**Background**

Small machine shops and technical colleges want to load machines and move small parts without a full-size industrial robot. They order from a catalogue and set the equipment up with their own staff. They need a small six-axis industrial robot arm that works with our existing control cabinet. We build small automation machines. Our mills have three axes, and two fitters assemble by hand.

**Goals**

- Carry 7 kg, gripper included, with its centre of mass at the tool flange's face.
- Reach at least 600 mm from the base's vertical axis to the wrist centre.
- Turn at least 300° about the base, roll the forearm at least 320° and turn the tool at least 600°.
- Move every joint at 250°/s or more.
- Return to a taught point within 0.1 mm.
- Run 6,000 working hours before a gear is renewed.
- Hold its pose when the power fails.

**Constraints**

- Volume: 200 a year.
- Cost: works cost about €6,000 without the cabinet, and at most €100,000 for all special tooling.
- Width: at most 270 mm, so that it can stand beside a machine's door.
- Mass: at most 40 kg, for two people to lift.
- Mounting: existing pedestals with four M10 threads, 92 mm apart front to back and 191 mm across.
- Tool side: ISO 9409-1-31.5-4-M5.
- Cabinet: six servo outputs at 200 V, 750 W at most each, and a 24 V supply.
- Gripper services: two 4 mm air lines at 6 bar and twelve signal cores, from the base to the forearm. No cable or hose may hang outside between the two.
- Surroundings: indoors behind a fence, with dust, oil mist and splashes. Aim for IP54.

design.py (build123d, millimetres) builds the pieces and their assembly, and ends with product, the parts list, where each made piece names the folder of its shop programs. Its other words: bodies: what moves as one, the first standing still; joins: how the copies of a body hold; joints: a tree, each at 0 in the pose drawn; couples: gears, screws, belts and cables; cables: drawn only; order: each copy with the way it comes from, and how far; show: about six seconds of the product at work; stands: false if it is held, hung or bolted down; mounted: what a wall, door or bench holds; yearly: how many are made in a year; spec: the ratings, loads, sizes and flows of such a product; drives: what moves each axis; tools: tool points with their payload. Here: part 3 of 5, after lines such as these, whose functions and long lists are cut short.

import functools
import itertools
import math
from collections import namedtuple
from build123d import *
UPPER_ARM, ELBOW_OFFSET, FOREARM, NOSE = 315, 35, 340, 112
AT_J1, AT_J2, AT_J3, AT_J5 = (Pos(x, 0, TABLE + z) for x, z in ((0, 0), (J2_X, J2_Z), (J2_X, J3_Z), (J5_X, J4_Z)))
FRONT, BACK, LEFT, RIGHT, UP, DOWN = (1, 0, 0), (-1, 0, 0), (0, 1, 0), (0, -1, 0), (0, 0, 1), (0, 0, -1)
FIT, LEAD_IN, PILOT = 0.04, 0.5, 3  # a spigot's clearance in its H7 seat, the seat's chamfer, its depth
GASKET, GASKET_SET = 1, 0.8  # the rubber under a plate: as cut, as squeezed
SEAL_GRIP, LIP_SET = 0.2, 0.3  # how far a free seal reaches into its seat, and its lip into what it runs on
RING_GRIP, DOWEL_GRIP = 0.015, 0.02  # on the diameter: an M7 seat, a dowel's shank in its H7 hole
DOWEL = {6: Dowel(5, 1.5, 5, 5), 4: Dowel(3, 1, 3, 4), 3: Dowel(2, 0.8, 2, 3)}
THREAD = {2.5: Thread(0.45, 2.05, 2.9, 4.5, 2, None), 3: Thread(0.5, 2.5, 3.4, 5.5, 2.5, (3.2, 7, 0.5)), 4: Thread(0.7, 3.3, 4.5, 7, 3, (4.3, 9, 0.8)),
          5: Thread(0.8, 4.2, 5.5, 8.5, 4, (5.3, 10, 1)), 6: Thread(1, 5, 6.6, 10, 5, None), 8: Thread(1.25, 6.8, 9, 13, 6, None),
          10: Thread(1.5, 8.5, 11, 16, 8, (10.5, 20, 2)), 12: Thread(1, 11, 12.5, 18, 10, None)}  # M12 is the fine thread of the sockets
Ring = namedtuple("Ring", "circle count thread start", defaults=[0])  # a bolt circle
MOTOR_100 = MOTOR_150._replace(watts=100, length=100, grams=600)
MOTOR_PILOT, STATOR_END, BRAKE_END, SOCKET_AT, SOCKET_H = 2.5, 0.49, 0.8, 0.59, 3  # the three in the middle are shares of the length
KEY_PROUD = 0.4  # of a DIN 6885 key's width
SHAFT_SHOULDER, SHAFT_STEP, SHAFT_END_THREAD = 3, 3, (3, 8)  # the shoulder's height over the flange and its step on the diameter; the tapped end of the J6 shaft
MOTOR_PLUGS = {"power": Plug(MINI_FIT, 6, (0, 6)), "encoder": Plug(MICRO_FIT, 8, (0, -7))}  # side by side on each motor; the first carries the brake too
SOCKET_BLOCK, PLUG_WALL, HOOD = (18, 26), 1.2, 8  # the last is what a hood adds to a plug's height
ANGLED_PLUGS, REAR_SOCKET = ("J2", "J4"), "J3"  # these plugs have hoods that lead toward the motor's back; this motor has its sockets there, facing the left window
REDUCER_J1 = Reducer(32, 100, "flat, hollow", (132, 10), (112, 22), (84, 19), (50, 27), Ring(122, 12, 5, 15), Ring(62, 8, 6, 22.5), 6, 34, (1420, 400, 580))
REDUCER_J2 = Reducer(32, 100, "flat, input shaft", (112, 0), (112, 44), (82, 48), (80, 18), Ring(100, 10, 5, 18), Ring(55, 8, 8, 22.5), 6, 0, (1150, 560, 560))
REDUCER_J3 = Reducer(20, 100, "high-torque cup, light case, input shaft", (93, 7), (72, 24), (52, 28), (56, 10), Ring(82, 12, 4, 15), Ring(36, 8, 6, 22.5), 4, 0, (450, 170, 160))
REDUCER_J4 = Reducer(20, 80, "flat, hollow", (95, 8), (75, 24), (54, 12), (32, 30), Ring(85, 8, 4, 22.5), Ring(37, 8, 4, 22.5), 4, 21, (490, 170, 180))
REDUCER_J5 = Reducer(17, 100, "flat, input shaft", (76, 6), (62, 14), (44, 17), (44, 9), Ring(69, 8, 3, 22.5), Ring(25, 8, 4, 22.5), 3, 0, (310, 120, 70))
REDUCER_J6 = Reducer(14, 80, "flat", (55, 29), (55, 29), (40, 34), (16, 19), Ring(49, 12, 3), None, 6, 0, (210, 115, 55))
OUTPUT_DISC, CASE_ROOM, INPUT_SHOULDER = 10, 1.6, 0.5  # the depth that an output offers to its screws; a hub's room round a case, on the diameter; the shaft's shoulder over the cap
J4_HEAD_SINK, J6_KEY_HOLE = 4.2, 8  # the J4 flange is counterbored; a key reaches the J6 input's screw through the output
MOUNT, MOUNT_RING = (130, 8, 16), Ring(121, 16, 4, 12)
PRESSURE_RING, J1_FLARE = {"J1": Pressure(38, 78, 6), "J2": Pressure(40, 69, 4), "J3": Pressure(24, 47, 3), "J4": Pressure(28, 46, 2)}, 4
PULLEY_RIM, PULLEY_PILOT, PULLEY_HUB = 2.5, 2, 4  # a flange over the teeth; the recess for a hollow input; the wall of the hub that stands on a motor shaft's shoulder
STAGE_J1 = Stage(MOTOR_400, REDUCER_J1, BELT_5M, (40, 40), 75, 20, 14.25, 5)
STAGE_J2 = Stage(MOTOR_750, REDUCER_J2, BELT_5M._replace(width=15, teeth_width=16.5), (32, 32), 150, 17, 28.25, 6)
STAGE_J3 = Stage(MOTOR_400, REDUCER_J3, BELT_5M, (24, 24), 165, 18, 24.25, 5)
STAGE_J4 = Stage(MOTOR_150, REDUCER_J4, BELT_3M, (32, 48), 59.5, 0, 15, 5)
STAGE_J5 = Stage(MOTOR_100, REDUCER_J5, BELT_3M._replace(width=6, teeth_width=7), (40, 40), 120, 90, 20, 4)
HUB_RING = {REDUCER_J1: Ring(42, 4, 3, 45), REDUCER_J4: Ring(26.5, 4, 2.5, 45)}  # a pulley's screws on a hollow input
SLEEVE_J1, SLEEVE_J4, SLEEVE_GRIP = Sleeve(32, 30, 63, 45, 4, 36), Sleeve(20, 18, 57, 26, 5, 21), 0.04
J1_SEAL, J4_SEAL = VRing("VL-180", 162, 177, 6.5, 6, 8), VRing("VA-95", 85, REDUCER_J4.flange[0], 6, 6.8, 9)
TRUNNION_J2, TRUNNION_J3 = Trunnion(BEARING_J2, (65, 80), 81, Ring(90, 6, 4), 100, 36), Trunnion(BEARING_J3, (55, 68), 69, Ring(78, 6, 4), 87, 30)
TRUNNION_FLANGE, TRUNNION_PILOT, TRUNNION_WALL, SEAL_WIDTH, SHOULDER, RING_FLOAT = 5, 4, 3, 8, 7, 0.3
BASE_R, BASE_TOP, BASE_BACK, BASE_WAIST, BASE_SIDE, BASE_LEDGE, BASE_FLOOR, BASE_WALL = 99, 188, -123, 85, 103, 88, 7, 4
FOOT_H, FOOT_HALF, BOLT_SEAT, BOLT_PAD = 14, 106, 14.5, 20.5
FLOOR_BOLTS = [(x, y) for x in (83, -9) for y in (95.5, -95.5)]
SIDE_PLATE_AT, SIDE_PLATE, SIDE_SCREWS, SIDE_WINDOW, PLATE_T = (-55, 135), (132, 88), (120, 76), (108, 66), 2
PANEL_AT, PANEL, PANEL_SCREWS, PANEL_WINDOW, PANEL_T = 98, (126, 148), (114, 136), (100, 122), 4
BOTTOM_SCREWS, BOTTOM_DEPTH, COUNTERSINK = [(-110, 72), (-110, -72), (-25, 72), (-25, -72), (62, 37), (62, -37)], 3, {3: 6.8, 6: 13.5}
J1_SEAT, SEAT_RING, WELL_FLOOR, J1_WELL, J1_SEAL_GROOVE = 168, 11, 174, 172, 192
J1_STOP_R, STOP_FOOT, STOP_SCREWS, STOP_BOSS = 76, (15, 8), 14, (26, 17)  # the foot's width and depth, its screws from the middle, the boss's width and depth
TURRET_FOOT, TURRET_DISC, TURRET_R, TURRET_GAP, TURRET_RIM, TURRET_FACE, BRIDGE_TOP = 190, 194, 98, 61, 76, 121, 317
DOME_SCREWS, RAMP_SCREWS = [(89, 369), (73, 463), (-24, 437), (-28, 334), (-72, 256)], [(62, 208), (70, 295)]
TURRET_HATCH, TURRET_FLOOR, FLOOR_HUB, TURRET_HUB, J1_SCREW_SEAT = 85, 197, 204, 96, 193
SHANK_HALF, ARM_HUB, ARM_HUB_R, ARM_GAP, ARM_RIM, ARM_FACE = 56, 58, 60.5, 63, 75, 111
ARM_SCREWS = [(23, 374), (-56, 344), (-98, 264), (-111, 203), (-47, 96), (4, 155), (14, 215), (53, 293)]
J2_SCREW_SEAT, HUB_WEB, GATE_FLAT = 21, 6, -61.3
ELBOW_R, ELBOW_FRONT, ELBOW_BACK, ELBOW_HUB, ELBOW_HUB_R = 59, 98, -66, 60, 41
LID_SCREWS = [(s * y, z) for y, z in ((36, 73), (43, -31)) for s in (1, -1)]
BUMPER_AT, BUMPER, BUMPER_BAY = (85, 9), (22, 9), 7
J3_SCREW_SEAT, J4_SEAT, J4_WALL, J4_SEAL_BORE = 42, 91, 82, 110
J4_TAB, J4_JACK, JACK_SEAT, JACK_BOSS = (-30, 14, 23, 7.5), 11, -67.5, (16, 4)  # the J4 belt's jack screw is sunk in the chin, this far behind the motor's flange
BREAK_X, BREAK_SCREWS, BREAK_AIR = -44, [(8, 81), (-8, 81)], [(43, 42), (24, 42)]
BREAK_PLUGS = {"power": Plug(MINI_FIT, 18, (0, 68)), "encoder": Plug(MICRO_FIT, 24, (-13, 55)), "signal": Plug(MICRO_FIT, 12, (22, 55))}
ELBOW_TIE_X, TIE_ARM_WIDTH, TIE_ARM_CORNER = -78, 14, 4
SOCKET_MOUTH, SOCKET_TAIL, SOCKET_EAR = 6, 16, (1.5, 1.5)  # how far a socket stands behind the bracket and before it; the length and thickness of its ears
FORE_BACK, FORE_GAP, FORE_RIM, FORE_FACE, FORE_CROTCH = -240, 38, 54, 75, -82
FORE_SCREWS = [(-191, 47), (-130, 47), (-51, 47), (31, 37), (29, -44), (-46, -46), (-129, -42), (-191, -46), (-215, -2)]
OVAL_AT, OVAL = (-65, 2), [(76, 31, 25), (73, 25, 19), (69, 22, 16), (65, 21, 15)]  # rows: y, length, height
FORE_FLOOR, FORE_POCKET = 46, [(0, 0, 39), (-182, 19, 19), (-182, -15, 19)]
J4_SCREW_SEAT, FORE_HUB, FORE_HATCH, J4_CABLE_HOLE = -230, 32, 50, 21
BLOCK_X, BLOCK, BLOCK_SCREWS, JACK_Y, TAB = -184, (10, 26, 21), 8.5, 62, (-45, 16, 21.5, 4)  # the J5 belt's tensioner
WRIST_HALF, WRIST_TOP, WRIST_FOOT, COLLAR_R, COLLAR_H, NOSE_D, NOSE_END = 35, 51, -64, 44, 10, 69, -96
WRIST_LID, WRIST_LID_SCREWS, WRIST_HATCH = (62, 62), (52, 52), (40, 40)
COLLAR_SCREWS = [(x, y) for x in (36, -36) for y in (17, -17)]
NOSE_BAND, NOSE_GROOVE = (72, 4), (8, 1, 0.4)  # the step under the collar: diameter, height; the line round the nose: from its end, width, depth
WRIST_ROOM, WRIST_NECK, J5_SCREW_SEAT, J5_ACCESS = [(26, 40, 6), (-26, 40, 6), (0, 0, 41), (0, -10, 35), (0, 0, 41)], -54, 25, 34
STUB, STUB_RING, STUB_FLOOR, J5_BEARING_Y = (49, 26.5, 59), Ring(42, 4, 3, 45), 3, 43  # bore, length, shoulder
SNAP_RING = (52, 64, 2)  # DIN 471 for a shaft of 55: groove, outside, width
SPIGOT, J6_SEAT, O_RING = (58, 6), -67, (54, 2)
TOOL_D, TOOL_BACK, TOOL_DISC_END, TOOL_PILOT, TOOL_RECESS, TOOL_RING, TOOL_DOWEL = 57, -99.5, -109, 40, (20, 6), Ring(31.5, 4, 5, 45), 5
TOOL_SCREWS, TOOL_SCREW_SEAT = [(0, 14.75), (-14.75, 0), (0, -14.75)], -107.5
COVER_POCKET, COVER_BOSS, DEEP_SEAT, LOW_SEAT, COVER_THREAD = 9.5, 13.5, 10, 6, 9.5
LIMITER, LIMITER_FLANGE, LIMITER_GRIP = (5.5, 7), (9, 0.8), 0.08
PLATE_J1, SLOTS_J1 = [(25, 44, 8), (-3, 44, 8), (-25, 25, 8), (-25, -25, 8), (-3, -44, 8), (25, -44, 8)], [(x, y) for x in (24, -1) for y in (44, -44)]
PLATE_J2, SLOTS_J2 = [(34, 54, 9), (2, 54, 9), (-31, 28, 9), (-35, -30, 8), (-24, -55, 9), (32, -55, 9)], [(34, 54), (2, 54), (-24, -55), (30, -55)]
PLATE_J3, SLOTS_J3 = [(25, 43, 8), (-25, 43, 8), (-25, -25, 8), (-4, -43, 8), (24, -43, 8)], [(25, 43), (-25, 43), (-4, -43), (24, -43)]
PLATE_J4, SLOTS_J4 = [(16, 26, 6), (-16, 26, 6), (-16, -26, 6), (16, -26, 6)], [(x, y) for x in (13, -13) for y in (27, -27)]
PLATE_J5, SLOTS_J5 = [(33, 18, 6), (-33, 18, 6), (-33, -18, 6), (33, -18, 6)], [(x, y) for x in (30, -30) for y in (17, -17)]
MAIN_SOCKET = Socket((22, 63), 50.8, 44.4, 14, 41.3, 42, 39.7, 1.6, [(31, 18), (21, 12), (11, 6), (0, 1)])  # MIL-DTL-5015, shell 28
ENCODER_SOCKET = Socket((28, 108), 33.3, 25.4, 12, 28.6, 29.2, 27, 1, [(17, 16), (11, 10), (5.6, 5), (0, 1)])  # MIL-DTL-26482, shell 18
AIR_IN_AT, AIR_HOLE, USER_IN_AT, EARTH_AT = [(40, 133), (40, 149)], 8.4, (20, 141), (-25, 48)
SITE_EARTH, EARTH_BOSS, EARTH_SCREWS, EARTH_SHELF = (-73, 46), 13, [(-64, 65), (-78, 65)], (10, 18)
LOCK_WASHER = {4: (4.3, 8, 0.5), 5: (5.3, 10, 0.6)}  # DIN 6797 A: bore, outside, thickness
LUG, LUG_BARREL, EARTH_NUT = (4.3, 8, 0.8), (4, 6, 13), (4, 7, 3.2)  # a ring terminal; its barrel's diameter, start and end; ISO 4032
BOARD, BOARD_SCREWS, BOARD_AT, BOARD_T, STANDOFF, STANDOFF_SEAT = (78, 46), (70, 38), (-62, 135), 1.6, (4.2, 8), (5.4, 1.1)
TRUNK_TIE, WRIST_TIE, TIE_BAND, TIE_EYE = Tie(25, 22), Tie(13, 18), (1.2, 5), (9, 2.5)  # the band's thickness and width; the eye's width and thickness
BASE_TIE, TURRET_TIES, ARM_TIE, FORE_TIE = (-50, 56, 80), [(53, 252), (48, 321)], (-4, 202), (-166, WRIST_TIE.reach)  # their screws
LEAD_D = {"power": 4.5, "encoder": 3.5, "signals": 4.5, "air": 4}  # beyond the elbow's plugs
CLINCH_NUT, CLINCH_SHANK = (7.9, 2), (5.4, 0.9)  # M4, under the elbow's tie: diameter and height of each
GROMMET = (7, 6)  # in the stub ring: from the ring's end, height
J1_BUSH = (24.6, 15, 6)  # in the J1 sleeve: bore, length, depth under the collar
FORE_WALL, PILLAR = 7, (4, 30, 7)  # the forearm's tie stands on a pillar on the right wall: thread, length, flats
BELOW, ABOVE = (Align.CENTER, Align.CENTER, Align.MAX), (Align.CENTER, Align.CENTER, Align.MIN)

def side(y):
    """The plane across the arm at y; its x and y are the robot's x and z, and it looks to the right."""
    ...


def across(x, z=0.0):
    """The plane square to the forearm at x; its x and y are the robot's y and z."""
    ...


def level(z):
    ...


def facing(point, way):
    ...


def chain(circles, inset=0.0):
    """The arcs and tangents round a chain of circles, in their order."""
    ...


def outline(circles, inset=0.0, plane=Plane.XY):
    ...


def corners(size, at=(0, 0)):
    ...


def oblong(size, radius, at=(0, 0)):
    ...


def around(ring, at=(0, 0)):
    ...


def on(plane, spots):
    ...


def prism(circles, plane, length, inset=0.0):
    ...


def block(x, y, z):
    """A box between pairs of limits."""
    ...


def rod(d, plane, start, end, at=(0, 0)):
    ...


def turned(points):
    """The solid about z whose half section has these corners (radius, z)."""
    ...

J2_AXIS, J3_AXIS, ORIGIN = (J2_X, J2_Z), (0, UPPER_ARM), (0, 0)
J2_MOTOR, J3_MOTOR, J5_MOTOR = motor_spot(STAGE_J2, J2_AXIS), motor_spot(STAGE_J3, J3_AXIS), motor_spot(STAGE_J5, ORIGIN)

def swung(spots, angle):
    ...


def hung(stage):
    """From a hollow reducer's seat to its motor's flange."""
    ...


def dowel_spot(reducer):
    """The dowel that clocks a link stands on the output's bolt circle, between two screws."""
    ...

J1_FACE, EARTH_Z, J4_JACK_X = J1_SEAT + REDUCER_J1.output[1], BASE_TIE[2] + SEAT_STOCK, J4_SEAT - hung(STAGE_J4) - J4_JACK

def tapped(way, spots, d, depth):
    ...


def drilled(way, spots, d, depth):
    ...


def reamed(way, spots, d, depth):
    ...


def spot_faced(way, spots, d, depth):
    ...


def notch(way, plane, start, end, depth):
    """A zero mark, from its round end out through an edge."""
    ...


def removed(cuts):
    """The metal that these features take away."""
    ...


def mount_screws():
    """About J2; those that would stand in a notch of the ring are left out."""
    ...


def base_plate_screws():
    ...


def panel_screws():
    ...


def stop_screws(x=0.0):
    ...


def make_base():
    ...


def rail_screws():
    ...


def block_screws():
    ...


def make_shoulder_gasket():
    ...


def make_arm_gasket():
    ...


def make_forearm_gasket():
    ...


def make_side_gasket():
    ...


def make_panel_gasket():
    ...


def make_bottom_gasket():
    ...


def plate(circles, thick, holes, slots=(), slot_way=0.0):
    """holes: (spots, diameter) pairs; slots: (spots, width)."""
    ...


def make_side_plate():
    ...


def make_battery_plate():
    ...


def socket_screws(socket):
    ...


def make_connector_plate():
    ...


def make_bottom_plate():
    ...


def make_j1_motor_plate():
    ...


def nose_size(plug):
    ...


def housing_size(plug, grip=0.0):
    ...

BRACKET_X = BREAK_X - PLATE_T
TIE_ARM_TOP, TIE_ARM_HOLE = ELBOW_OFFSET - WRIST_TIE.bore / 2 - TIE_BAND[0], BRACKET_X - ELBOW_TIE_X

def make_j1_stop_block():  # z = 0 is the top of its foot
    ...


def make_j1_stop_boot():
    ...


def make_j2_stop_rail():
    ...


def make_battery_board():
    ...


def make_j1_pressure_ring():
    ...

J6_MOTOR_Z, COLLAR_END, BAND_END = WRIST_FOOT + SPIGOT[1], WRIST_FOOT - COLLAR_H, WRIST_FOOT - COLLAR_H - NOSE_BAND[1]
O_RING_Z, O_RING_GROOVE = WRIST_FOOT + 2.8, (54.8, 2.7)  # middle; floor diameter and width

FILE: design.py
def adapter_section():
    nose, band, spigot, cup, c = NOSE_D / 2, NOSE_BAND[0] / 2, (SPIGOT[0] - FIT) / 2, REDUCER_J6.body[0] / 2, LEAD_IN
    pilot, floor, low, high = MOTOR_100.pilot / 2, O_RING_GROOVE[0] / 2, O_RING_Z - O_RING_GROOVE[1] / 2, O_RING_Z + O_RING_GROOVE[1] / 2
    return [(nose - 1, NOSE_END), (nose, NOSE_END + 1), (nose, BAND_END), (band, BAND_END), (band, COLLAR_END),
            (COLLAR_R - c, COLLAR_END), (COLLAR_R, COLLAR_END + c), (COLLAR_R, WRIST_FOOT), (spigot, WRIST_FOOT),
            (spigot, low), (floor, low), (floor, high), (spigot, high), (spigot, J6_MOTOR_Z - c), (spigot - c, J6_MOTOR_Z), (pilot + c, J6_MOTOR_Z), (pilot, J6_MOTOR_Z - c),
            (pilot, J6_SEAT), (cup, J6_SEAT), (cup, NOSE_END + c), (cup + c, NOSE_END)]


# A button head shuts a hole on each side, in the nose on the right and in the collar on the left
NOSE_SCREWS = {RIGHT: (0, 0.5 - NOSE_D / 2, COLLAR_END - 5), LEFT: (-16, WRIST_HALF - 1, COLLAR_END + 4)}


def adapter_cuts():
    return [tapped(UP, on(level(J6_MOTOR_Z), around(MOTOR_100.ring)), 4, 10.5),
            drilled(UP, on(level(WRIST_FOOT), COLLAR_SCREWS), THREAD[4].clear, COLLAR_H + 1),
            tapped(UP, on(level(J6_MOTOR_Z), around(REDUCER_J6.case_ring)), 3, 10.2),
            notch(DOWN, level(NOSE_END), (NOSE_D / 2 - 0.5, 0), (NOSE_D / 2 + 3, 0), 5),
            *[spot_faced(way, [Vector(x, way[1] * WRIST_HALF, z)], 7, WRIST_HALF - abs(y)) for way, (x, y, z) in NOSE_SCREWS.items()],
            *[tapped(way, [Vector(spot)], 3, 8 if way == RIGHT else 6) for way, spot in NOSE_SCREWS.items()]]


def make_j6_adapter():
    with BuildPart() as part:
        add(turned(adapter_section()))
        add(block((-50, 50), (-WRIST_HALF, WRIST_HALF), (NOSE_END, J6_MOTOR_Z)), mode=Mode.INTERSECT)
        up, width, depth = NOSE_GROOVE
        add(tube(NOSE_D - 2 * depth, NOSE_D + 1, width).moved(Pos(0, 0, NOSE_END + up)), mode=Mode.SUBTRACT)
        add(removed(adapter_cuts()), mode=Mode.SUBTRACT)
    return part.part


J6_OUTPUT_Z = J6_SEAT - REDUCER_J6.output[1]
TOOL_DOWEL_AT = (TOOL_RING.circle / 2, 0)


def tool_section():
    r, pilot, recess, cup, c = TOOL_D / 2, (TOOL_PILOT - FIT / 2) / 2, TOOL_RECESS[0] / 2, REDUCER_J6.output[0] / 2, 0.4
    return [(pilot - c, -NOSE), (pilot, c - NOSE), (pilot, TOOL_DISC_END), (r - 1.5, TOOL_DISC_END), (r, TOOL_DISC_END + 1.5), (r, TOOL_BACK - c), (r - c, TOOL_BACK),
            (cup + c, TOOL_BACK), (cup, TOOL_BACK - c), (cup, J6_OUTPUT_Z), (7, J6_OUTPUT_Z), (7, TOOL_RECESS[1] - NOSE), (recess, TOOL_RECESS[1] - NOSE), (recess, c - NOSE), (recess + c, -NOSE)]


def tool_cuts():
    face, through = level(-NOSE), NOSE + J6_OUTPUT_Z + 1
    return [tapped(DOWN, on(face, around(TOOL_RING)), TOOL_RING.thread, through + 0.6), reamed(DOWN, on(face, [TOOL_DOWEL_AT]), TOOL_DOWEL, through),
            drilled(DOWN, on(face, TOOL_SCREWS), THREAD[4].clear, through), spot_faced(DOWN, on(face, TOOL_SCREWS), 7.5, NOSE + TOOL_SCREW_SEAT),
            notch(DOWN, level(TOOL_DISC_END), (TOOL_D / 2 - 0.5, 0), (TOOL_D / 2 + 3, 0), 5)]


def make_tool_flange():
    with BuildPart() as part:
        add(turned(tool_section()))
        add(removed(tool_cuts()), mode=Mode.SUBTRACT)
    return part.part


# ================================================================ Bought: fasteners, bearings, seals, fittings
@functools.cache
def screw(standard, d, length):
    """The origin is the face that bears on the work; the shank points to -z."""
    r, head, key, tip = d / 2, THREAD[d].head / 2, THREAD[d].key, 0.12 * d
    if standard == "ISO4762":
        top, section = d, [(r, 0), (head, 0), (head, 0.9 * d), (0.9 * head, d)]
    elif standard == "ISO7380":
        top, key, section = 0.55 * d, 0.63 * d, [(r, 0), (0.95 * d, 0), (0.95 * d, 0.08 * d), (0.86 * d, 0.22 * d), (0.42 * d, 0.55 * d)]
    elif standard == "ISO10642":
        top, key, section = 0, 0.63 * d, [(r, -0.62 * d), (1.12 * d, 0)]
    else:
        top, key, section = 0, 0.5 * d, [(r, 0)]
    with BuildPart() as part:
        add(turned([(0, -length), (r - tip, -length), (r, tip - length), *section, (0, top)]))
        with BuildSketch(level(top)):
            RegularPolygon(key / 2, 6, major_radius=False)
        extrude(amount=-0.45 * d, mode=Mode.SUBTRACT)
    return part.part


@functools.cache
def tube(bore, outside, length):
    with BuildPart() as part:
        Cylinder(outside / 2, length, align=ABOVE)
        if bore:
            Hole(bore / 2)
    return part.part


def diamond_pin(d):
    """z = 0 is its shoulder. The head stands on it, and bears on two lands that look along y."""
    (height, land, shank, length), head, c = DOWEL[d], d - FIT / 2, d / 10
    with BuildPart() as part:
        Cylinder(head / 2, height, align=ABOVE)
        chamfer(part.edges().sort_by(Axis.Z)[-1], LEAD_IN)
        with BuildSketch():
            Polygon(*[(s * x, s * y) for s in (1, -1) for x, y in ((land / 2, -d / 2), (0.4 * d, 0), (land / 2, d / 2))], align=None)
        extrude(amount=height, mode=Mode.INTERSECT)
        Cylinder((shank + DOWEL_GRIP) / 2, length, align=BELOW)
        chamfer(part.edges().sort_by(Axis.Z)[0], c)
    return part.part


def bearing_rings(bearing):
    """The balls are drawn as a ridge on the inner ring that runs in the outer ring's groove"""
    bore, outside, width = bearing.bore / 2, bearing.outside / 2, bearing.width
    land, crest = (bore + (outside - bore) * share for share in (0.34, 0.7))
    race = [(land, 0), (land, 0.3 * width), (crest, 0.3 * width), (crest, 0.7 * width), (land, 0.7 * width), (land, width)]
    return turned([(bore, 0), *race, (bore, width)]), turned([(outside, 0), (outside, width), *[(r + 0.05, z) for r, z in race[::-1]]])


def shaft_seal(trunnion):
    """A lip seal in front of a trunnion's bearing, drawn free."""
    shaft, case = trunnion.seal[0] / 2, trunnion.seal[1] / 2 + SEAL_GRIP
    return turned([(case, 0), (case, SEAL_WIDTH - 0.5), (case - 0.5, SEAL_WIDTH), (case - 1.6, SEAL_WIDTH), (case - 1.6, 1.5), (shaft + 2, 1.5),
                   (shaft + 2, 6.5), (shaft + 0.6, 6.5), (shaft - LIP_SET, 5.5), (shaft + 0.6, 3.5), (shaft + 0.6, 0)])


def v_ring(seal):
    """Its back is at z = 0. The lip is hinged at the shaft, and is drawn as far as it bends aside."""
    *_, shaft, height, foot, fitted = seal
    section = [(-SEAL_GRIP, 0), (0.7 * height, 0), (0.7 * height, 0.75 * foot), (0.2 * height, foot - 0.4), (height, fitted - 0.5), (height - 0.3, fitted + LIP_SET), (-SEAL_GRIP, foot + 0.3)]
    return turned([(shaft / 2 + r, z) for r, z in section])


def limiter(height):
    """z = 0 lies under the screw's head."""
    bore, outside, flange, thick = LIMITER[0] / 2, LIMITER[1] / 2, LIMITER_FLANGE[0] / 2, LIMITER_FLANGE[1]
    return turned([(bore, 0), (bore, -height), (outside, -height), (outside, -thick), (flange, -thick), (flange, 0)])


def blanking_cap(d, depth):
    """It is pressed into its hole until it is flush."""
    r = d / 2 + 2 * SEAL_GRIP
    return turned([(0, 0), (r, 0), (r, 0.8 - depth), (r - 0.8, -depth), (r - 2.2, -depth), (r - 2.2, -1.5), (0, -1.5)])


def oval_plug():
    """z = 0 lies on the inner end of the cover's oval throat; a bead catches over its outer end."""
    (mouth, *bead), (floor, length, height) = OVAL[-2:]
    with BuildPart() as part:
        with BuildSketch():
            SlotOverall(length + 2 * SEAL_GRIP, height + 2 * SEAL_GRIP)
        extrude(amount=mouth - floor)
        with BuildSketch(level(mouth - floor)):
            SlotOverall(*bead)
        extrude(amount=0.8)
        with BuildSketch():
            SlotOverall(length + 4, height + 4)
        extrude(amount=-1.5)
    return part.part


def harness_bush():
    """It grips the harness in the J1 sleeve, so that all twist stays below it and the bend above lies still."""
    return tube(J1_BUSH[0], SLEEVE_J1.bore + 2 * SEAL_GRIP, J1_BUSH[1])


def standoff():
    """z = 0 lies on the sheet; the head is sunk in it."""
    with BuildPart() as part:
        add(tube(3, *STANDOFF))
        Cylinder((STANDOFF_SEAT[0] + FIT) / 2, STANDOFF_SEAT[1], align=BELOW)
    return part.part


def clinch_nut():
    """z = 0 lies on the sheet; the shank is pressed into it."""
    with BuildPart() as part:
        Cylinder(CLINCH_NUT[0] / 2, CLINCH_NUT[1], align=ABOVE)
        Cylinder(CLINCH_SHANK[0] / 2, CLINCH_SHANK[1], align=BELOW)
        Hole(4 / 2)
    return part.part


def cable_tie(tie):
    """The origin is the foot of its eye; the loop lies toward -x."""
    (bore, reach), (band, width), (eye, thick) = tie, TIE_BAND, TIE_EYE
    loop = Plane.XZ.shift_origin((-reach, 0, bore / 2 + band))
    with BuildPart() as part:
        add(plate([(0, 0, eye / 2), (width / 2 - reach, 0, width / 2)], thick, [([ORIGIN], THREAD[4].clear)]))
        add(rod(bore + 2 * band - 0.2, loop, -width / 2, width / 2))
        add(rod(bore, loop, -eye, eye), mode=Mode.SUBTRACT)
    return part.part


def bumper():
    r, height, bore = BUMPER[0] / 2, BUMPER[1], THREAD[8].head / 2 - SEAL_GRIP
    return turned([(bore, 0), (r, 0), (r, height - 1), (r - 1, height), (bore, height)])


def stub_grommet():
    """It grips the J6 cables in the stub ring, so that the motor's plugs take no twist."""
    r = STUB[0] / 2 + SEAL_GRIP
    with BuildPart() as part:
        add(turned([(0, 0), (r - LEAD_IN, 0), (r, LEAD_IN), (r, GROMMET[1]), (r - 3, GROMMET[1]), (r - 3, 3), (14, 3), (14, GROMMET[1]), (0, GROMMET[1])]))
        for kind, plug in MOTOR_PLUGS.items():
            with Locations((J6_MOTOR_Z + SOCKET_AT * MOTOR_100.length, 0)), Locations(plug.at):
                Hole(LEAD_D[kind] / 2)
    return part.part


def snap_ring():
    groove, outside, width = SNAP_RING
    with BuildPart() as part:
        add(tube(groove, outside - 3, width))
        with Locations((0, outside / 2 - 4)):
            Box(5, 14, 3 * width, mode=Mode.SUBTRACT)
    return part.part


def pillar():
    """A hexagon pillar with its stud pointing to -z."""
    thread, length, flats = PILLAR
    with BuildPart() as part:
        with BuildSketch():
            RegularPolygon(flats / 2, 6, major_radius=False)
        extrude(amount=length)
        Cylinder(thread / 2, 2 * thread, align=BELOW)
        add(rod(thread, Plane.XY, length - 2 * thread, length), mode=Mode.SUBTRACT)
    return part.part


def fitting(thread, flats, nose, bore):
    """A panel fitting that screws in; its thread points to -z."""
    with BuildPart() as part:
        with BuildSketch():
            RegularPolygon(flats / 2, 6, major_radius=False)
        extrude(amount=2.5)
        Cylinder(nose / 2, 4.5, align=ABOVE)
        Cylinder(thread / 2, thread + 2, align=BELOW)
        add(rod(bore, Plane.XY, -20 if thread == 8 else 2, 5), mode=Mode.SUBTRACT)
    return part.part


def nut(d, flats, height):
    with BuildPart() as part:
        with BuildSketch():
            RegularPolygon(flats / 2, 6, major_radius=False)
        extrude(amount=height)
        add(turned([(d / 2, 0), (flats / 2, 0), (0.58 * flats, 0.19 * height), (0.58 * flats, 0.81 * height), (flats / 2, height), (d / 2, height)]), mode=Mode.INTERSECT)
    return part.part


def lock_washer(d):
    with BuildPart() as part:
        add(tube(*LOCK_WASHER[d]))
        with PolarLocations(LOCK_WASHER[d][1] / 2, 8):
            Box(1.6, 1.2, 2, mode=Mode.SUBTRACT)
    return part.part


def ring_lug():
    """The lead leaves toward +x."""
    (bore, outside, thick), (d, start, end) = LUG, LUG_BARREL
    with BuildPart() as part:
        add(plate([(0, 0, outside / 2), (start + 1, 0, d / 4)], thick, [([ORIGIN], bore)]))
        add(rod(d, across(0, d / 2 + 0.1), start, end))
    return part.part


def round_socket(socket):
    _, flange, shell, height, barrel, _, screws, pin, rings = socket
    with BuildPart() as part:
        add(plate(oblong((flange, flange), 3), 3, [(corners((screws,) * 2), THREAD[3].clear)]))
        Cylinder(shell / 2, height, align=ABOVE)
        Cylinder(barrel / 2, 10, align=BELOW)
        add(rod(shell - 4, Plane.XY, 5, height), mode=Mode.SUBTRACT)
        add([rod(pin, Plane.XY, 5, height - 2, spot) for circle, count in rings for spot in around(Ring(circle, count, 0))])
        add(block((-1.5, 1.5), (shell / 2 - 3, shell / 2 - 1), (5, height)))
    return part.part


def keyed_nose(plug, grip=0.0):
    """A plug's nose, from z = 0 down; one corner is cut off as its key."""
    with BuildPart() as part:
        Box(*[size + grip for size in nose_size(plug)], plug.family.nose, align=BELOW)
        chamfer(part.edges().filter_by(Axis.Z).sort_by(Axis((0, 0, 0), (1, 1, 0)))[0], 2)
    return part.part


def crimp_plug(plug, hooded=False):
    """z = 0 lies on the socket; under a hood the cable leaves toward +x."""
    with BuildPart() as part:
        add([prism(oblong(housing_size(plug), 1), Plane.XY, plug.family.back + HOOD * hooded), keyed_nose(plug, FIT)])
    return part.part


def panel_socket(plug):
    """z = 0 lies on the bracket, and its mouth looks to +z."""
    (length, width), (ear, thick) = housing_size(plug), SOCKET_EAR
    with BuildPart() as part:
        add(prism(oblong((length, width), 0.5), level(-PLATE_T - SOCKET_TAIL), PLATE_T + SOCKET_TAIL + SOCKET_MOUTH))
        Box(length + 2 * ear, width / 2, thick, align=ABOVE)
        add(Pos(0, 0, SOCKET_MOUTH) * keyed_nose(plug), mode=Mode.SUBTRACT)
    return part.part


# ================================================================ Bought: motors, reducers, pulleys and belts
def motor_section(motor, reliefs):
    with BuildSketch() as section:
        Rectangle(motor.frame, motor.frame)
        Circle(motor.corner / 2, mode=Mode.INTERSECT)
        with Locations(*around(motor.ring)):
            Circle(THREAD[motor.ring.thread].head / 2 + 1.2 if reliefs else THREAD[motor.ring.thread].clear / 2, mode=Mode.SUBTRACT)
    return max(section.faces(), key=lambda face: face.area)


def rotor_drums(motor):
    """The magnets, the brake's disc and the encoder's disc: diameter, from, to."""
    length, frame = motor.length, motor.frame
    return [(0.5 * frame, 4 - STATOR_END * length, -motor.flange - 4), (0.6 * frame, -0.7 * length, -0.66 * length), (0.55 * frame, -0.88 * length, -0.86 * length)]


def rotor_room(motor):
    return [rod(motor.shaft + 0.06, Plane.XY, -0.9 * motor.length, 5), rod(motor.shaft + SHAFT_STEP + 1, Plane.XY, -0.5, 5),
            *[rod(d + 1, Plane.XY, a - 0.1, b + 0.1) for d, a, b in rotor_drums(motor)]]


def shaft_key(motor, start):
    return block((0, key_top(motor)), (0.01 - motor.key / 2, motor.key / 2 - 0.01), (start, motor.reach - 1))


@functools.cache
def stator(motor):
    with BuildPart() as part:
        extrude(motor_section(motor, False), motor.flange, dir=DOWN)
        extrude(Pos(0, 0, -motor.flange) * motor_section(motor, True), STATOR_END * motor.length - motor.flange, dir=DOWN)
        Cylinder((motor.pilot - FIT) / 2, MOTOR_PILOT, align=ABOVE)
        add(rotor_room(motor), mode=Mode.SUBTRACT)
    return part.part


@functools.cache
def brake(motor, with_socket=True):
    with BuildPart() as part:
        extrude(Pos(0, 0, -STATOR_END * motor.length) * motor_section(motor, True), (BRAKE_END - STATOR_END) * motor.length, dir=DOWN)
        add(rotor_room(motor), mode=Mode.SUBTRACT)
    return socketed(part.part, socket_face(motor)) if with_socket else part.part


@functools.cache
def encoder(motor, with_socket=False):
    with BuildPart() as part:
        add(rod(0.8 * motor.frame, Plane.XY, -motor.length, -BRAKE_END * motor.length))
        chamfer(part.edges().sort_by(Axis.Z)[0], 2)
        add(rotor_room(motor), mode=Mode.SUBTRACT)
    return socketed(part.part, socket_face(motor, True)) if with_socket else part.part


def socket_face(motor, rear=False):
    """A motor's two sockets stand in one block, on its side or on its back."""
    if rear:
        return Plane((0, 0, -motor.length - SOCKET_H), x_dir=FRONT, z_dir=DOWN)
    return Plane((motor.frame / 2 + SOCKET_H, 0, -SOCKET_AT * motor.length), x_dir=DOWN, z_dir=FRONT)


def socketed(housing, face):
    with BuildPart() as part:
        add([housing, prism(oblong(SOCKET_BLOCK, 2), face, -SOCKET_H - 1)])
        add([face * Pos(plug.at) * keyed_nose(plug) for plug in MOTOR_PLUGS.values()], mode=Mode.SUBTRACT)
    return part.part


@functools.cache
def rotor(motor, tapped_end=False):
    with BuildPart() as part:
        add(rod(motor.shaft - 0.02, Plane.XY, 0.5 - 0.9 * motor.length, motor.reach))
        add([rod(d, Plane.XY, a, b) for d, a, b in [*rotor_drums(motor), (motor.shaft + SHAFT_STEP, 0, SHAFT_SHOULDER)]])
        add(shaft_key(motor, 0.3 * motor.reach))
        if tapped_end:
            add(rod(SHAFT_END_THREAD[0], level(motor.reach), -SHAFT_END_THREAD[1], 0), mode=Mode.SUBTRACT)
    return part.part


def cup_end(reducer):
    """Where the flexible cup ends inside its case."""
    return reducer.body[1] - 6 if reducer.bore else -1 if reducer is REDUCER_J6 else reducer.flange[1] - 2


def reducer_case(reducer, stage=None):
    (flange, thick), (body, length), (cap, cap_h) = reducer.flange, reducer.body, reducer.cap
    with BuildPart() as part:
        if reducer.bore:
            add([rod(flange, Plane.XY, -thick, 0), rod(body - FIT, Plane.XY, 0, length)])
            add(rod(cap + 0.1, Plane.XY, 0, length), mode=Mode.SUBTRACT)
        elif stage:
            add([rod(body - FIT, Plane.XY, -length, 0), rod(cap, Plane.XY, thick, thick + cap_h)])
            if thick:
                add(rod(flange, Plane.XY, 0, thick))
            add(rod(stage.motor.shaft + SHAFT_STEP + 0.06, Plane.XY, -length, thick + cap_h), mode=Mode.SUBTRACT)
        else:
            add(rod(body - FIT, Plane.XY, -length, 0))
            add(rod(MOTOR_100.pilot, Plane.XY, -length, 0), mode=Mode.SUBTRACT)
        add(rod(reducer.output[0] + 0.06, Plane.XY, -50, cup_end(reducer) + 0.1), mode=Mode.SUBTRACT)
        if thick:
            with Locations(*around(reducer.case_ring)):
                Hole(THREAD[reducer.case_ring.thread].clear / 2)
        else:
            add([rod(reducer.case_ring.thread, Plane.XY, -OUTPUT_DISC, 0, spot) for spot in around(reducer.case_ring)], mode=Mode.SUBTRACT)
        if reducer is REDUCER_J4:
            add([rod(THREAD[reducer.case_ring.thread].head + 0.5, level(-thick), 0, J4_HEAD_SINK, spot) for spot in around(reducer.case_ring)], mode=Mode.SUBTRACT)
    return part.part


def output_holes(reducer):
    return (around(reducer.output_ring), reducer.output_ring.thread) if reducer.output_ring else (TOOL_SCREWS, 4)


def reducer_output(reducer):
    (d, face), (spots, thread) = reducer.output, output_holes(reducer)
    with BuildPart() as part:
        add(rod(d - FIT, Plane.XY, -face, cup_end(reducer)))
        chamfer(part.edges().sort_by(Axis.Z)[0], LEAD_IN)
        add([rod(d - 2, Plane.XY, OUTPUT_DISC + 1 - face, 30), *[rod(thread, Plane.XY, -face, OUTPUT_DISC - face, spot) for spot in spots]], mode=Mode.SUBTRACT)
        if reducer.bore:
            Hole(reducer.bore / 2)
        if reducer is REDUCER_J6:
            Hole(J6_KEY_HOLE / 2)
        add(rod(reducer.dowel, level(-face), 0, reducer.dowel, TOOL_DOWEL_AT if reducer is REDUCER_J6 else dowel_spot(reducer)), mode=Mode.SUBTRACT)
    return part.part


def wave_generator(reducer, motor=MOTOR_100):
    (d, face), (hub, length), top = reducer.output, reducer.cap, cup_end(reducer)
    floor = OUTPUT_DISC + 1.1 - face
    with BuildPart() as part:
        add(rod(d - 2.1, Plane.XY, max(top - 0.15 * d, floor), top))
        if reducer.bore:
            ring = HUB_RING[reducer]
            add(rod(hub - FIT, Plane.XY, floor, length))
            add([rod(reducer.bore, Plane.XY, floor, length), *[rod(ring.thread, Plane.XY, length - 8, length, spot) for spot in around(ring)]], mode=Mode.SUBTRACT)
        elif reducer is REDUCER_J6:
            add(rod(hub, Plane.XY, -length, top))
            end = J6_MOTOR_Z - motor.reach - J6_SEAT  # a screw draws the hub's floor against the end of the shaft
            add([rod(motor.shaft, Plane.XY, end, top), block((-motor.key / 2, motor.key / 2), (0, key_top(motor) + 0.2), (end, top))], mode=Mode.SUBTRACT)
            Hole(THREAD[SHAFT_END_THREAD[0]].clear / 2)
        else:
            shoulder = reducer.flange[1] + length + INPUT_SHOULDER
            add([rod(motor.shaft - 0.02, Plane.XY, floor, motor.reach), rod(motor.shaft + SHAFT_STEP, Plane.XY, top, shoulder), shaft_key(motor, shoulder + 0.5)])
    return part.part


def pulley_radius(stage, on_motor):
    return round(stage.teeth[not on_motor] * stage.belt.pitch / (2 * math.pi) - stage.belt.line, 2)


def pulley_half(stage):
    """From the belt's middle to the outside of a flange."""
    return stage.belt.teeth_width / 2 + stage.belt.flange


def key_top(motor):
    return motor.shaft / 2 + KEY_PROUD * motor.key


def set_screw_size(stage):
    return (3, 6) if stage.belt.pitch == 3 else (4, 6)


@functools.cache
def toothed(stage, on_motor):
    """The HTD form: round grooves that run out into rounded tips."""
    r, kind, count = pulley_radius(stage, on_motor), stage.belt, stage.teeth[not on_motor]
    floor, tip = r - kind.depth + kind.groove / 2, r - kind.tip
    apart = kind.groove / 2 + kind.tip + 0.03
    half = math.degrees(math.acos((floor ** 2 + tip ** 2 - apart ** 2) / (2 * floor * tip)))
    gap = [(tip, -half, kind.tip), (floor, 0, -kind.groove / 2), (tip, half, kind.tip)]
    return outline([(*swung([(out, 0)], turn + 360 * k / count)[0], radius) for k in range(count) for out, turn, radius in gap])

def pulley(stage, on_motor=False):
    """z = 0 is the belt's middle, and -z the side that seats. A motor's pulley has one flange, so that the belt slips on; a reducer's has two."""
    motor, reducer, half, teeth = stage.motor, stage.reducer, pulley_half(stage), stage.belt.teeth_width / 2
    with BuildPart() as part:
        extrude(toothed(stage, on_motor), teeth, both=True)
        add([rod(2 * (pulley_radius(stage, on_motor) + PULLEY_RIM), Plane.XY, s * teeth, s * half) for s in ([-1] if on_motor else [-1, 1])])
        if on_motor:
            add(rod(motor.shaft + 2 * PULLEY_HUB, Plane.XY, SHAFT_SHOULDER - stage.level, -half))
        if reducer.bore and not on_motor:
            Hole(reducer.bore / 2)
            add(rod(reducer.cap[0], level(-half), 0, PULLEY_PILOT), mode=Mode.SUBTRACT)
            with Locations(*around(HUB_RING[reducer])):
                Hole(THREAD[HUB_RING[reducer].thread].clear / 2)
        else:
            Hole(motor.shaft / 2)
            add(block((0, key_top(motor) + 0.2), (-motor.key / 2, motor.key / 2), (-stage.level, half)), mode=Mode.SUBTRACT)
            add(rod(set_screw_size(stage)[0], Plane.YZ, 0, pulley_radius(stage, on_motor)), mode=Mode.SUBTRACT)
    return part.part


def belt(stage):
    """A closed belt from the motor's shaft along +x; its teeth are drawn where it runs free."""
    kind, wheels = stage.belt, [(0, 0, pulley_radius(stage, True)), (stage.span, 0, pulley_radius(stage, False))]
    clear = math.sqrt(2 * wheels[1][2] * (kind.depth + 1.5)) + kind.groove
    runs, count = chain(wheels, kind.tooth[1] - kind.tooth[0] / 2)[1::2], int((stage.span - 2 * clear) / kind.pitch)
    with BuildPart() as part:
        with BuildSketch():
            add(outline(wheels, -kind.back))
            add(outline(wheels), mode=Mode.SUBTRACT)
            with Locations(*[run @ (0.5 + (k - (count - 1) / 2) * kind.pitch / run.length) for run in runs for k in range(count)]):
                Circle(kind.tooth[0] / 2)
        extrude(amount=kind.width / 2, both=True)
    return part.part


# ================================================================ Where the drives lie
STAGE = {"J1": STAGE_J1, "J2": STAGE_J2, "J3": STAGE_J3, "J4": STAGE_J4, "J5": STAGE_J5}
MOTOR = {**{j: stage.motor for j, stage in STAGE.items()}, "J6": MOTOR_100}
REDUCER = {**{j: stage.reducer for j, stage in STAGE.items()}, "J6": REDUCER_J6}
FLIP = Rot(180, 0, 0)


def spot_at(plane, spot):
    return (plane * Pos(*spot)) if isinstance(plane, Location) else plane.location * Pos(*spot)


SEAT_AT = {"J1": AT_J1 * facing((0, 0, J1_SEAT), DOWN), "J2": AT_J1 * spot_at(side(-TURRET_RIM), J2_AXIS), "J3": AT_J2 * spot_at(side(-ARM_RIM), J3_AXIS),
           "J4": AT_J3 * Plane((J4_SEAT, 0, ELBOW_OFFSET), x_dir=UP, z_dir=BACK).location, "J5": AT_J5 * side(-FORE_FLOOR).location, "J6": AT_J5 * Pos(0, 0, J6_SEAT)}
MOTOR_AT = {"J1": AT_J1 * Rot(0, 0, STAGE_J1.lean) * Pos(-STAGE_J1.span, 0, J1_SEAT - hung(STAGE_J1)),
            "J2": AT_J1 * spot_at(side(-TURRET_RIM), J2_MOTOR), "J3": AT_J2 * spot_at(side(-ARM_RIM), J3_MOTOR),
            "J4": AT_J3 * Plane((J4_SEAT - hung(STAGE_J4), 0, ELBOW_OFFSET - STAGE_J4.span), x_dir=UP, z_dir=FRONT).location,
            "J5": AT_J5 * spot_at(side(-FORE_FLOOR), J5_MOTOR), "J6": AT_J5 * Plane((0, 0, J6_MOTOR_Z), x_dir=LEFT, z_dir=DOWN).location}
STATOR_AT = {j: place * Rot(0, 0, 180 * (j == "J5")) for j, place in MOTOR_AT.items()}
WAVE_AT = {j: place * Rot(0, 0, -STAGE_J1.lean * (j == "J1")) for j, place in SEAT_AT.items()}
BELT_AT = {j: MOTOR_AT[j] * Pos(0, 0, s.level) * Rot(0, 0, 0 if s.reducer.bore else 90 - s.lean) for j, s in STAGE.items()}
DRIVER_AT = {j: MOTOR_AT[j] * Pos(0, 0, s.level) for j, s in STAGE.items()}
DRIVEN_AT = {j: BELT_AT[j] * Pos(s.span, 0, 0) * (FLIP if s.reducer.bore else Rot(0, 0, s.lean - 90)) for j, s in STAGE.items()}
OUTPUT_AT = {j: SEAT_AT[j] * Pos(0, 0, -reducer.output[1]) for j, reducer in REDUCER.items()}
PLUG_AT = {j: {kind: STATOR_AT[j] * socket_face(motor, j == REAR_SOCKET).location * Pos(plug.at) for kind, plug in MOTOR_PLUGS.items()} for j, motor in MOTOR.items()}
BREAK_AT = {kind: AT_J3 * facing((BRACKET_X, *plug.at), BACK) for kind, plug in BREAK_PLUGS.items()}
# The wall that a link's output screws clamp, and the face of it that they press on
HUB_WALL = {"J1": J1_SCREW_SEAT - J1_FACE, "J2": TURRET_RIM - REDUCER_J2.output[1] - J2_SCREW_SEAT, "J3": ARM_RIM - REDUCER_J3.output[1] - J3_SCREW_SEAT,
            "J4": J4_SCREW_SEAT - FORE_BACK - PILOT, "J5": FORE_FLOOR - REDUCER_J5.output[1] - J5_SCREW_SEAT}
PRESSED_AT = {j: OUTPUT_AT[j] * FLIP * Pos(0, 0, wall) for j, wall in HUB_WALL.items()}
STOP_AT = {"base": AT_J1 * Rot(0, 0, 180) * Pos(J1_STOP_R, 0, WELL_FLOOR), "turret": AT_J1 * Pos(J1_STOP_R, 0, TURRET_FOOT) * FLIP}
TRUNNION = {"J2": TRUNNION_J2, "J3": TRUNNION_J3}
TRUNNION_AT = {"J2": AT_J2 * side(TURRET_RIM).location, "J3": AT_J3 * side(ARM_RIM).location}
BEARING_AT = {**{j: TRUNNION_AT[j] * Pos(0, 0, t.reach - t.bearing.width) for j, t in TRUNNION.items()}, "J5": AT_J5 * facing((0, J5_BEARING_Y, 0), LEFT)}
SEAL_AT = {j: BEARING_AT[j] * Pos(0, 0, -SEAL_WIDTH) for j in TRUNNION}
STUB_AT = AT_J5 * facing((0, WRIST_HALF - PILOT, 0), LEFT)
GROMMET_AT = STUB_AT * Pos(0, 0, GROMMET[0]) * Rot(0, 0, -90)
BLOCK_AT = AT_J5 * spot_at(side(-FORE_FLOOR), (BLOCK_X, 0))
PANEL_X = BASE_BACK - GASKET_SET - PANEL_T
PLATE_Y = BASE_SIDE + GASKET_SET + PLATE_T
STANDOFF_Y = PLATE_Y - PLATE_T
BOTTOM_Z, WRIST_LID_Z = BOTTOM_DEPTH - GASKET_SET - PLATE_T, WRIST_TOP + GASKET_SET  # the undersides of these plates
PILLAR_AT = AT_J5 * Plane(*on(side(FORE_WALL - FORE_FLOOR), [FORE_TIE]), x_dir=UP, z_dir=LEFT).location
TIES_AT = {"base": [AT_J1 * Plane(BASE_TIE, x_dir=LEFT, z_dir=DOWN).location], "turret": [AT_J1 * facing(point, LEFT) for point in on(side(TURRET_RIM), TURRET_TIES)],
           "upper arm": [AT_J2 * facing(*on(side(ARM_RIM), [ARM_TIE]), LEFT)]}
WRIST_TIE_AT = PILLAR_AT * Pos(0, 0, PILLAR[1])
ELBOW_TIE_AT = AT_J3 * Plane((ELBOW_TIE_X, WRIST_TIE.reach, TIE_ARM_TOP), x_dir=LEFT, z_dir=UP).location
BOARD_PLACE = AT_J1 * spot_at(side(STANDOFF_Y - STANDOFF[1]), BOARD_AT)
# The seats of the earth screws; inside, x points the way that the lead leaves
SITE_EARTH_AT = AT_J1 * facing((BASE_BACK, *SITE_EARTH), BACK)
EARTHS_AT = [*[AT_J1 * Plane((*spot, EARTH_Z), x_dir=(-3, -2, 0), z_dir=DOWN).location for spot in EARTH_SCREWS], AT_J1 * Plane((PANEL_X + PANEL_T, *EARTH_AT), x_dir=LEFT, z_dir=FRONT).location]
EARTH_NUTS_AT = [EARTHS_AT[-1] * Pos(0, 0, LOCK_WASHER[4][2] + k * (EARTH_NUT[2] + LUG[2])) for k in range(2)]
LUGS_AT = [*[place * Pos(0, 0, LOCK_WASHER[4][2]) for place in EARTHS_AT[:-1]], EARTH_NUTS_AT[0] * Pos(0, 0, EARTH_NUT[2])]


def on_panel(spot, proud=0.0):
    return AT_J1 * facing((PANEL_X - proud, *spot), BACK)


# ================================================================ Screws
Screws = namedtuple("Screws", "standard d length body places finish washer limiter", defaults=["blackened steel", False, 0])


def heads(frame, way, plane, spots):
    return [frame * facing(point, way) for point in on(plane, spots)]


def on_both(frame, y, spots):
    return heads(frame, RIGHT, side(-y), spots) + heads(frame, LEFT, side(y), spots)


def upon(frame, z, spots, flipped=False):
    return [frame * Pos(x, y, z) * (FLIP if flipped else Location()) for x, y in spots]


def cap(d, length, body, places, finish="blackened steel", washer=False):
    return Screws("ISO4762", d, length, body, places, finish, washer)


def cover_screws(body, seat_height, places):
    return Screws("ISO4762", 4, seat_height + 6, body, places, limiter=seat_height)


def tie_screws(body, ties):
    return cap(4, 8, body, [place * Pos(0, 0, TIE_EYE[1]) for place in ties])


LINKS = ["base", "turret", "upper arm", "elbow", "forearm", "wrist", "flange"]
CARRIER, MOVED = ({f"J{k + 1}": LINKS[k + up] for k in range(6)} for up in (0, 1))
BRIGHT = "stainless steel"
# The screws of the ABS covers, the lid and the rails go in dry, at 1.2 N m onto their steel limiters; the earth screws and the floor bolts go in dry too.
# The others are set with medium thread locker, which also seals the tapped holes that go through a wall. Blackened cap screws are grade 12.9, countersunk ones 10.9, stainless ones A2-70.
# Torques in N m. On the pressure rings and the tool flange: M8 36, M6 15, countersunk M6 12, M4 4.5. Stainless: M4 2, M3 0.9. The brass earth screw: 1. On the ties and the board: 0.4.
# All others: M5 7, M4 3, M3 1.5. The output screws are torqued again after the run-in.
SCREWS = {
    "Floor bolt": cap(10, 30, "base", heads(AT_J1, UP, level(BOLT_SEAT), FLOOR_BOLTS), "zinc steel", True),
    "Side plate screw": cap(4, 8, "base", on_both(AT_J1, PLATE_Y, base_plate_screws()), BRIGHT),
    "Connector plate screw": cap(4, 10, "base", [on_panel(spot) for spot in panel_screws()], BRIGHT),
    "Main socket screw": cap(3, 8, "base", [on_panel(spot, 3) for spot in socket_screws(MAIN_SOCKET)], BRIGHT),
    "Encoder socket screw": cap(3, 8, "base", [on_panel(spot, 3) for spot in socket_screws(ENCODER_SOCKET)], BRIGHT),
    "Earth screw": cap(4, 16, "base", [on_panel(EARTH_AT)], "brass", True),
    "Base earth screw": cap(4, 8, "base", [place * Pos(0, 0, LUG[2]) for place in LUGS_AT[:-1]], "zinc steel"),
    "Site earth screw": cap(5, 10, "base", [SITE_EARTH_AT * Pos(0, 0, LOCK_WASHER[5][2])], "zinc steel", True),
    **{f"{link.capitalize()} stop screw": cap(5, 12, link, upon(place, -5, stop_screws())) for link, place in STOP_AT.items()},
    "Rail screw": cover_screws("turret", DEEP_SEAT, heads(AT_J1, UP, level(BRIDGE_TOP + DEEP_SEAT), rail_screws())),
    "J2 mount screw": cap(MOUNT_RING.thread, 16, "turret", upon(SEAT_AT["J2"], MOUNT[1], mount_screws()), washer=True),
    "Bottom plate screw": Screws("ISO10642", 3, 8, "base", heads(AT_J1, DOWN, level(BOTTOM_Z + 0.04), BOTTOM_SCREWS)),
    "Board screw": cap(3, 8, "base", upon(BOARD_PLACE, BOARD_T, corners(BOARD_SCREWS)), BRIGHT),
    "Base tie screw": tie_screws("base", TIES_AT["base"]),
    "Turret tie screw": tie_screws("turret", TIES_AT["turret"]),
    "Arm tie screw": tie_screws("upper arm", TIES_AT["upper arm"]),
    "Elbow tie screw": tie_screws("elbow", [ELBOW_TIE_AT]),
    "Forearm tie screw": tie_screws("forearm", [WRIST_TIE_AT]),
    "Bracket screw": cap(4, 10, "elbow", heads(AT_J3, BACK, across(BRACKET_X), BREAK_SCREWS)),
    "J1 plate screw": cap(5, 16, "base", upon(MOTOR_AT["J1"], 0, SLOTS_J1, True), washer=True),
    "J2 plate screw": cap(5, 16, "turret", upon(MOTOR_AT["J2"], STAGE_J2.plate, SLOTS_J2), washer=True),
    "J3 plate screw": cap(4, 12, "upper arm", upon(MOTOR_AT["J3"], STAGE_J3.plate, SLOTS_J3), washer=True),
    "J4 plate screw": cap(4, 16, "elbow", upon(MOTOR_AT["J4"], 0, SLOTS_J4, True), washer=True),
    "J5 plate screw": cap(4, 12, "forearm", upon(MOTOR_AT["J5"], STAGE_J5.plate, SLOTS_J5), washer=True),
    "J6 input screw": cap(SHAFT_END_THREAD[0], 8, "J6 rotor", upon(SEAT_AT["J6"], -REDUCER_J6.cap[1], [ORIGIN], True)),
    "Bumper screw": cap(8, 16, "elbow", heads(AT_J3, RIGHT, side(-ELBOW_HUB), [BUMPER_AT]), "zinc steel"),  # grade 10.9
    "Block screw": cap(3, 16, "forearm", heads(AT_J5, RIGHT, side(-FORE_FLOOR - 10), block_screws())),
    "Jack screw": cap(4, 25, "forearm", [AT_J5 * facing((BLOCK_X - BLOCK[0] / 2, -JACK_Y, 0), BACK)]),
    "J4 jack screw": cap(4, 16, "elbow", [AT_J3 * facing((J4_JACK_X, 0, JACK_SEAT), DOWN)], BRIGHT, True),
    "Stub screw": cap(3, 8, "wrist", upon(STUB_AT, STUB_FLOOR, around(STUB_RING))),
    "Collar screw": cap(4, 16, "wrist", heads(AT_J5, DOWN, level(COLLAR_END), COLLAR_SCREWS), BRIGHT),
    "Nose screw": Screws("ISO7380", 3, 5, "wrist", [AT_J5 * facing(spot, way) for way, spot in NOSE_SCREWS.items()], BRIGHT),
    "Wrist lid screw": Screws("ISO7380", 3, 8, "wrist", heads(AT_J5, UP, level(WRIST_LID_Z + PLATE_T), corners(WRIST_LID_SCREWS)), BRIGHT),
    "Tool flange screw": cap(4, 12, "flange", heads(AT_J5, DOWN, level(TOOL_SCREW_SEAT), TOOL_SCREWS)),
    "Shoulder cover screw": cover_screws("turret", DEEP_SEAT, on_both(AT_J1, TURRET_RIM + DEEP_SEAT, DOME_SCREWS)),
    "Shoulder ramp screw": cover_screws("turret", LOW_SEAT, on_both(AT_J1, TURRET_RIM + LOW_SEAT, RAMP_SCREWS)),
    "Arm cover screw": cover_screws("upper arm", DEEP_SEAT, on_both(AT_J2, ARM_RIM + DEEP_SEAT, ARM_SCREWS)),
    "Elbow lid screw": cover_screws("elbow", LOW_SEAT, heads(AT_J3, BACK, across(ELBOW_BACK - LOW_SEAT), LID_SCREWS)),
    "Forearm cover screw": cover_screws("forearm", LOW_SEAT, on_both(AT_J5, FORE_RIM + LOW_SEAT, FORE_SCREWS)),
}
# Per joint: the lengths of the case, output and motor screws
for j, (case, output, motor) in {"J1": (20, 20, 12), "J2": (16, 20, 14), "J3": (16, 16, 12), "J4": (12, 16, 12), "J5": (12, 12, 10), "J6": (35, 0, 12)}.items():
    reducer, from_output = REDUCER[j], j in ("J1", "J4", "J6")
    under_heads = (reducer.flange[1] or MOUNT[1]) * (-1 if from_output else 1) + J4_HEAD_SINK * (j == "J4")
    SCREWS[f"{j} case screw"] = cap(reducer.case_ring.thread, case, CARRIER[j], upon(SEAT_AT[j], under_heads, around(reducer.case_ring), from_output),
                                    BRIGHT if j == "J6" else "blackened steel", washer=j == "J2")
    SCREWS[f"{j} motor screw"] = cap(MOTOR[j].ring.thread, motor, CARRIER[j], upon(MOTOR_AT[j], -MOTOR[j].flange, around(MOTOR[j].ring), True))
    if output:
        ring, sunk = reducer.output_ring, j == "J1"
        over_link = (PRESSURE_RING[j].thick if j in PRESSURE_RING else 0) - 0.03 * sunk
        SCREWS[f"{j} output screw"] = Screws("ISO10642" if sunk else "ISO4762", ring.thread, output, MOVED[j], upon(PRESSED_AT[j], over_link, around(ring)))
for j, stage in STAGE.items():
    d, length = set_screw_size(stage)
    onto_key = Pos(key_top(stage.motor) + length, 0, 0) * Rot(0, 90, 0)
    SCREWS[f"{j} motor set screw"] = Screws("ISO4026", d, length, f"{j} rotor", [DRIVER_AT[j] * onto_key])
    if stage.reducer.bore:
        ring = HUB_RING[stage.reducer]
        SCREWS[f"{j} input screw"] = cap(ring.thread, 18 if j == "J1" else 16, f"{j} input", upon(DRIVEN_AT[j], pulley_half(stage), around(ring)))
    else:
        SCREWS[f"{j} input screw"] = Screws("ISO4026", d, length, f"{j} input", [DRIVEN_AT[j] * onto_key])
for j, trunnion in TRUNNION.items():
    SCREWS[f"{j} trunnion screw"] = cap(trunnion.ring.thread, 12, CARRIER[j], upon(TRUNNION_AT[j], -TRUNNION_FLANGE, around(trunnion.ring), True))


def screws(name):
    s = SCREWS[name]
    return [place * Pos(0, 0, THREAD[s.d].washer[2] if s.washer else 0) * screw(s.standard, s.d, s.length) for place in s.places]


def washers(name):
    return [place * tube(*THREAD[SCREWS[name].d].washer) for place in SCREWS[name].places]


def limiters(name):
    s = SCREWS[name]
    return [place * limiter(s.limiter) for place in s.places]


def motor_plug(j, kind):
    return PLUG_AT[j][kind] * crimp_plug(MOTOR_PLUGS[kind], j in ANGLED_PLUGS)


def output_dowel(j):
    return OUTPUT_AT[j] * Pos(*dowel_spot(REDUCER[j])) * diamond_pin(REDUCER[j].dowel)


if __name__ == "__main__":
    side_gasket, shoulder_gasket, arm_gasket, forearm_gasket = make_side_gasket(), make_shoulder_gasket(), make_arm_gasket(), make_forearm_gasket()
    air_fitting, user_socket, plug = fitting(8, 11, 9, 4), fitting(12, 17, 16, 9), oval_plug()
    stop_block, stop_rail = make_j1_stop_block(), make_j2_stop_rail()
    assembly = Compound(children=[
        AT_J1 * make_base(),  # Base-1
        AT_J1 * spot_at(side(PLATE_T - PLATE_Y), SIDE_PLATE_AT) * make_side_plate(),  # Side plate-1
        AT_J1 * spot_at(side(PLATE_Y), SIDE_PLATE_AT) * make_battery_plate(),  # Battery plate-1
        *[AT_J1 * spot_at(side(y), SIDE_PLATE_AT) * side_gasket for y in (-BASE_SIDE, BASE_SIDE + GASKET)],  # Side gasket
        *[AT_J1 * spot_at(side(STANDOFF_Y), spot) * standoff() for spot in corners(BOARD_SCREWS, BOARD_AT)],  # Standoff
        BOARD_PLACE * make_battery_board(),  # Battery board-1
        AT_J1 * across(PANEL_X, PANEL_AT).location * make_connector_plate(),  # Connector plate-1
        AT_J1 * across(BASE_BACK - GASKET, PANEL_AT).location * make_panel_gasket(),  # Panel gasket-1
        on_panel(MAIN_SOCKET.at) * round_socket(MAIN_SOCKET),  # Main socket-1
        on_panel(ENCODER_SOCKET.at) * round_socket(ENCODER_SOCKET),  # Encoder socket-1
        *[on_panel(spot) * air_fitting for spot in AIR_IN_AT],  # Air inlet
        on_panel(USER_IN_AT) * user_socket,  # User socket-1
        *[AT_J1 * facing((PANEL_X + PANEL_T, *spot), FRONT) * nut(8, 13, 4) for spot in AIR_IN_AT],  # Air inlet nut
        AT_J1 * facing((PANEL_X + PANEL_T, *USER_IN_AT), FRONT) * nut(12, 18, 6),  # User socket nut-1
        *[place * lock_washer(4) for place in EARTHS_AT],  # Earth lock washer
        *[place * nut(*EARTH_NUT) for place in EARTH_NUTS_AT],  # Earth nut
        *[place * ring_lug() for place in LUGS_AT],  # Earth lug
        *screws("Base earth screw"),  # Base earth screw
        SITE_EARTH_AT * lock_washer(5),  # Site earth lock washer-1
        *washers("Site earth screw"),  # Site earth washer
        *screws("Site earth screw"),  # Site earth screw
        AT_J1 * Pos(0, 0, BOTTOM_Z) * make_bottom_plate(),  # Bottom plate-1
        AT_J1 * Pos(0, 0, BOTTOM_DEPTH - GASKET) * make_bottom_gasket(),  # Bottom gasket-1
        *[place * stop_block for place in STOP_AT.values()],  # J1 stop block
        STOP_AT["base"] * make_j1_stop_boot(),  # J1 stop boot-1
        *screws("Base stop screw"),  # Base stop screw
        *screws("Turret stop screw"),  # Turret stop screw
        AT_J1 * Pos(0, 0, TURRET_FOOT - J1_SEAL.fitted) * v_ring(J1_SEAL),  # J1 seal-1
        *washers("Floor bolt"),  # Floor washer
        *screws("Floor bolt"),  # Floor bolt
        *screws("Side plate screw"),  # Side plate screw
        *screws("Board screw"),  # Board screw
        *screws("Connector plate screw"),  # Connector plate screw
        *screws("Main socket screw"),  # Main socket screw
        *screws("Encoder socket screw"),  # Encoder socket screw
        *washers("Earth screw"),  # Earth washer
        *screws("Earth screw"),  # Earth screw
        *screws("Bottom plate screw"),  # Bottom plate screw
        SEAT_AT["J1"] * reducer_case(REDUCER_J1, STAGE_J1),  # J1 reducer case-1
        SEAT_AT["J1"] * reducer_output(REDUCER_J1),  # J1 reducer output-1
        WAVE_AT["J1"] * wave_generator(REDUCER_J1, MOTOR["J1"]),  # J1 wave generator-1
        STATOR_AT["J1"] * stator(MOTOR["J1"]),  # J1 stator-1
        STATOR_AT["J1"] * brake(MOTOR["J1"]),  # J1 brake-1
        STATOR_AT["J1"] * encoder(MOTOR["J1"]),  # J1 encoder-1
        MOTOR_AT["J1"] * rotor(MOTOR["J1"]),  # J1 rotor-1
        motor_plug("J1", "power"),  # J1 power plug-1
        motor_plug("J1", "encoder"),  # J1 encoder plug-1
        *screws("J1 case screw"),  # J1 case screw
        *screws("J1 motor screw"),  # J1 motor screw
        MOTOR_AT["J1"] * make_j1_motor_plate(),  # J1 motor plate-1
        DRIVER_AT["J1"] * pulley(STAGE_J1, on_motor=True),  # J1 motor pulley-1
        DRIVEN_AT["J1"] * pulley(STAGE_J1),  # J1 hollow pulley-1
        BELT_AT["J1"] * belt(STAGE_J1),  # J1 belt-1
        output_dowel("J1"),  # J1 output dowel-1
        PRESSED_AT["J1"] * make_j1_pressure_ring(),  # J1 pressure ring-1
        *screws("J1 output screw"),  # J1 output screw
        *washers("J1 plate screw"),  # J1 plate washer
        *screws("J1 plate screw"),  # J1 plate screw
        *screws("J1 motor set screw"),  # J1 motor set screw
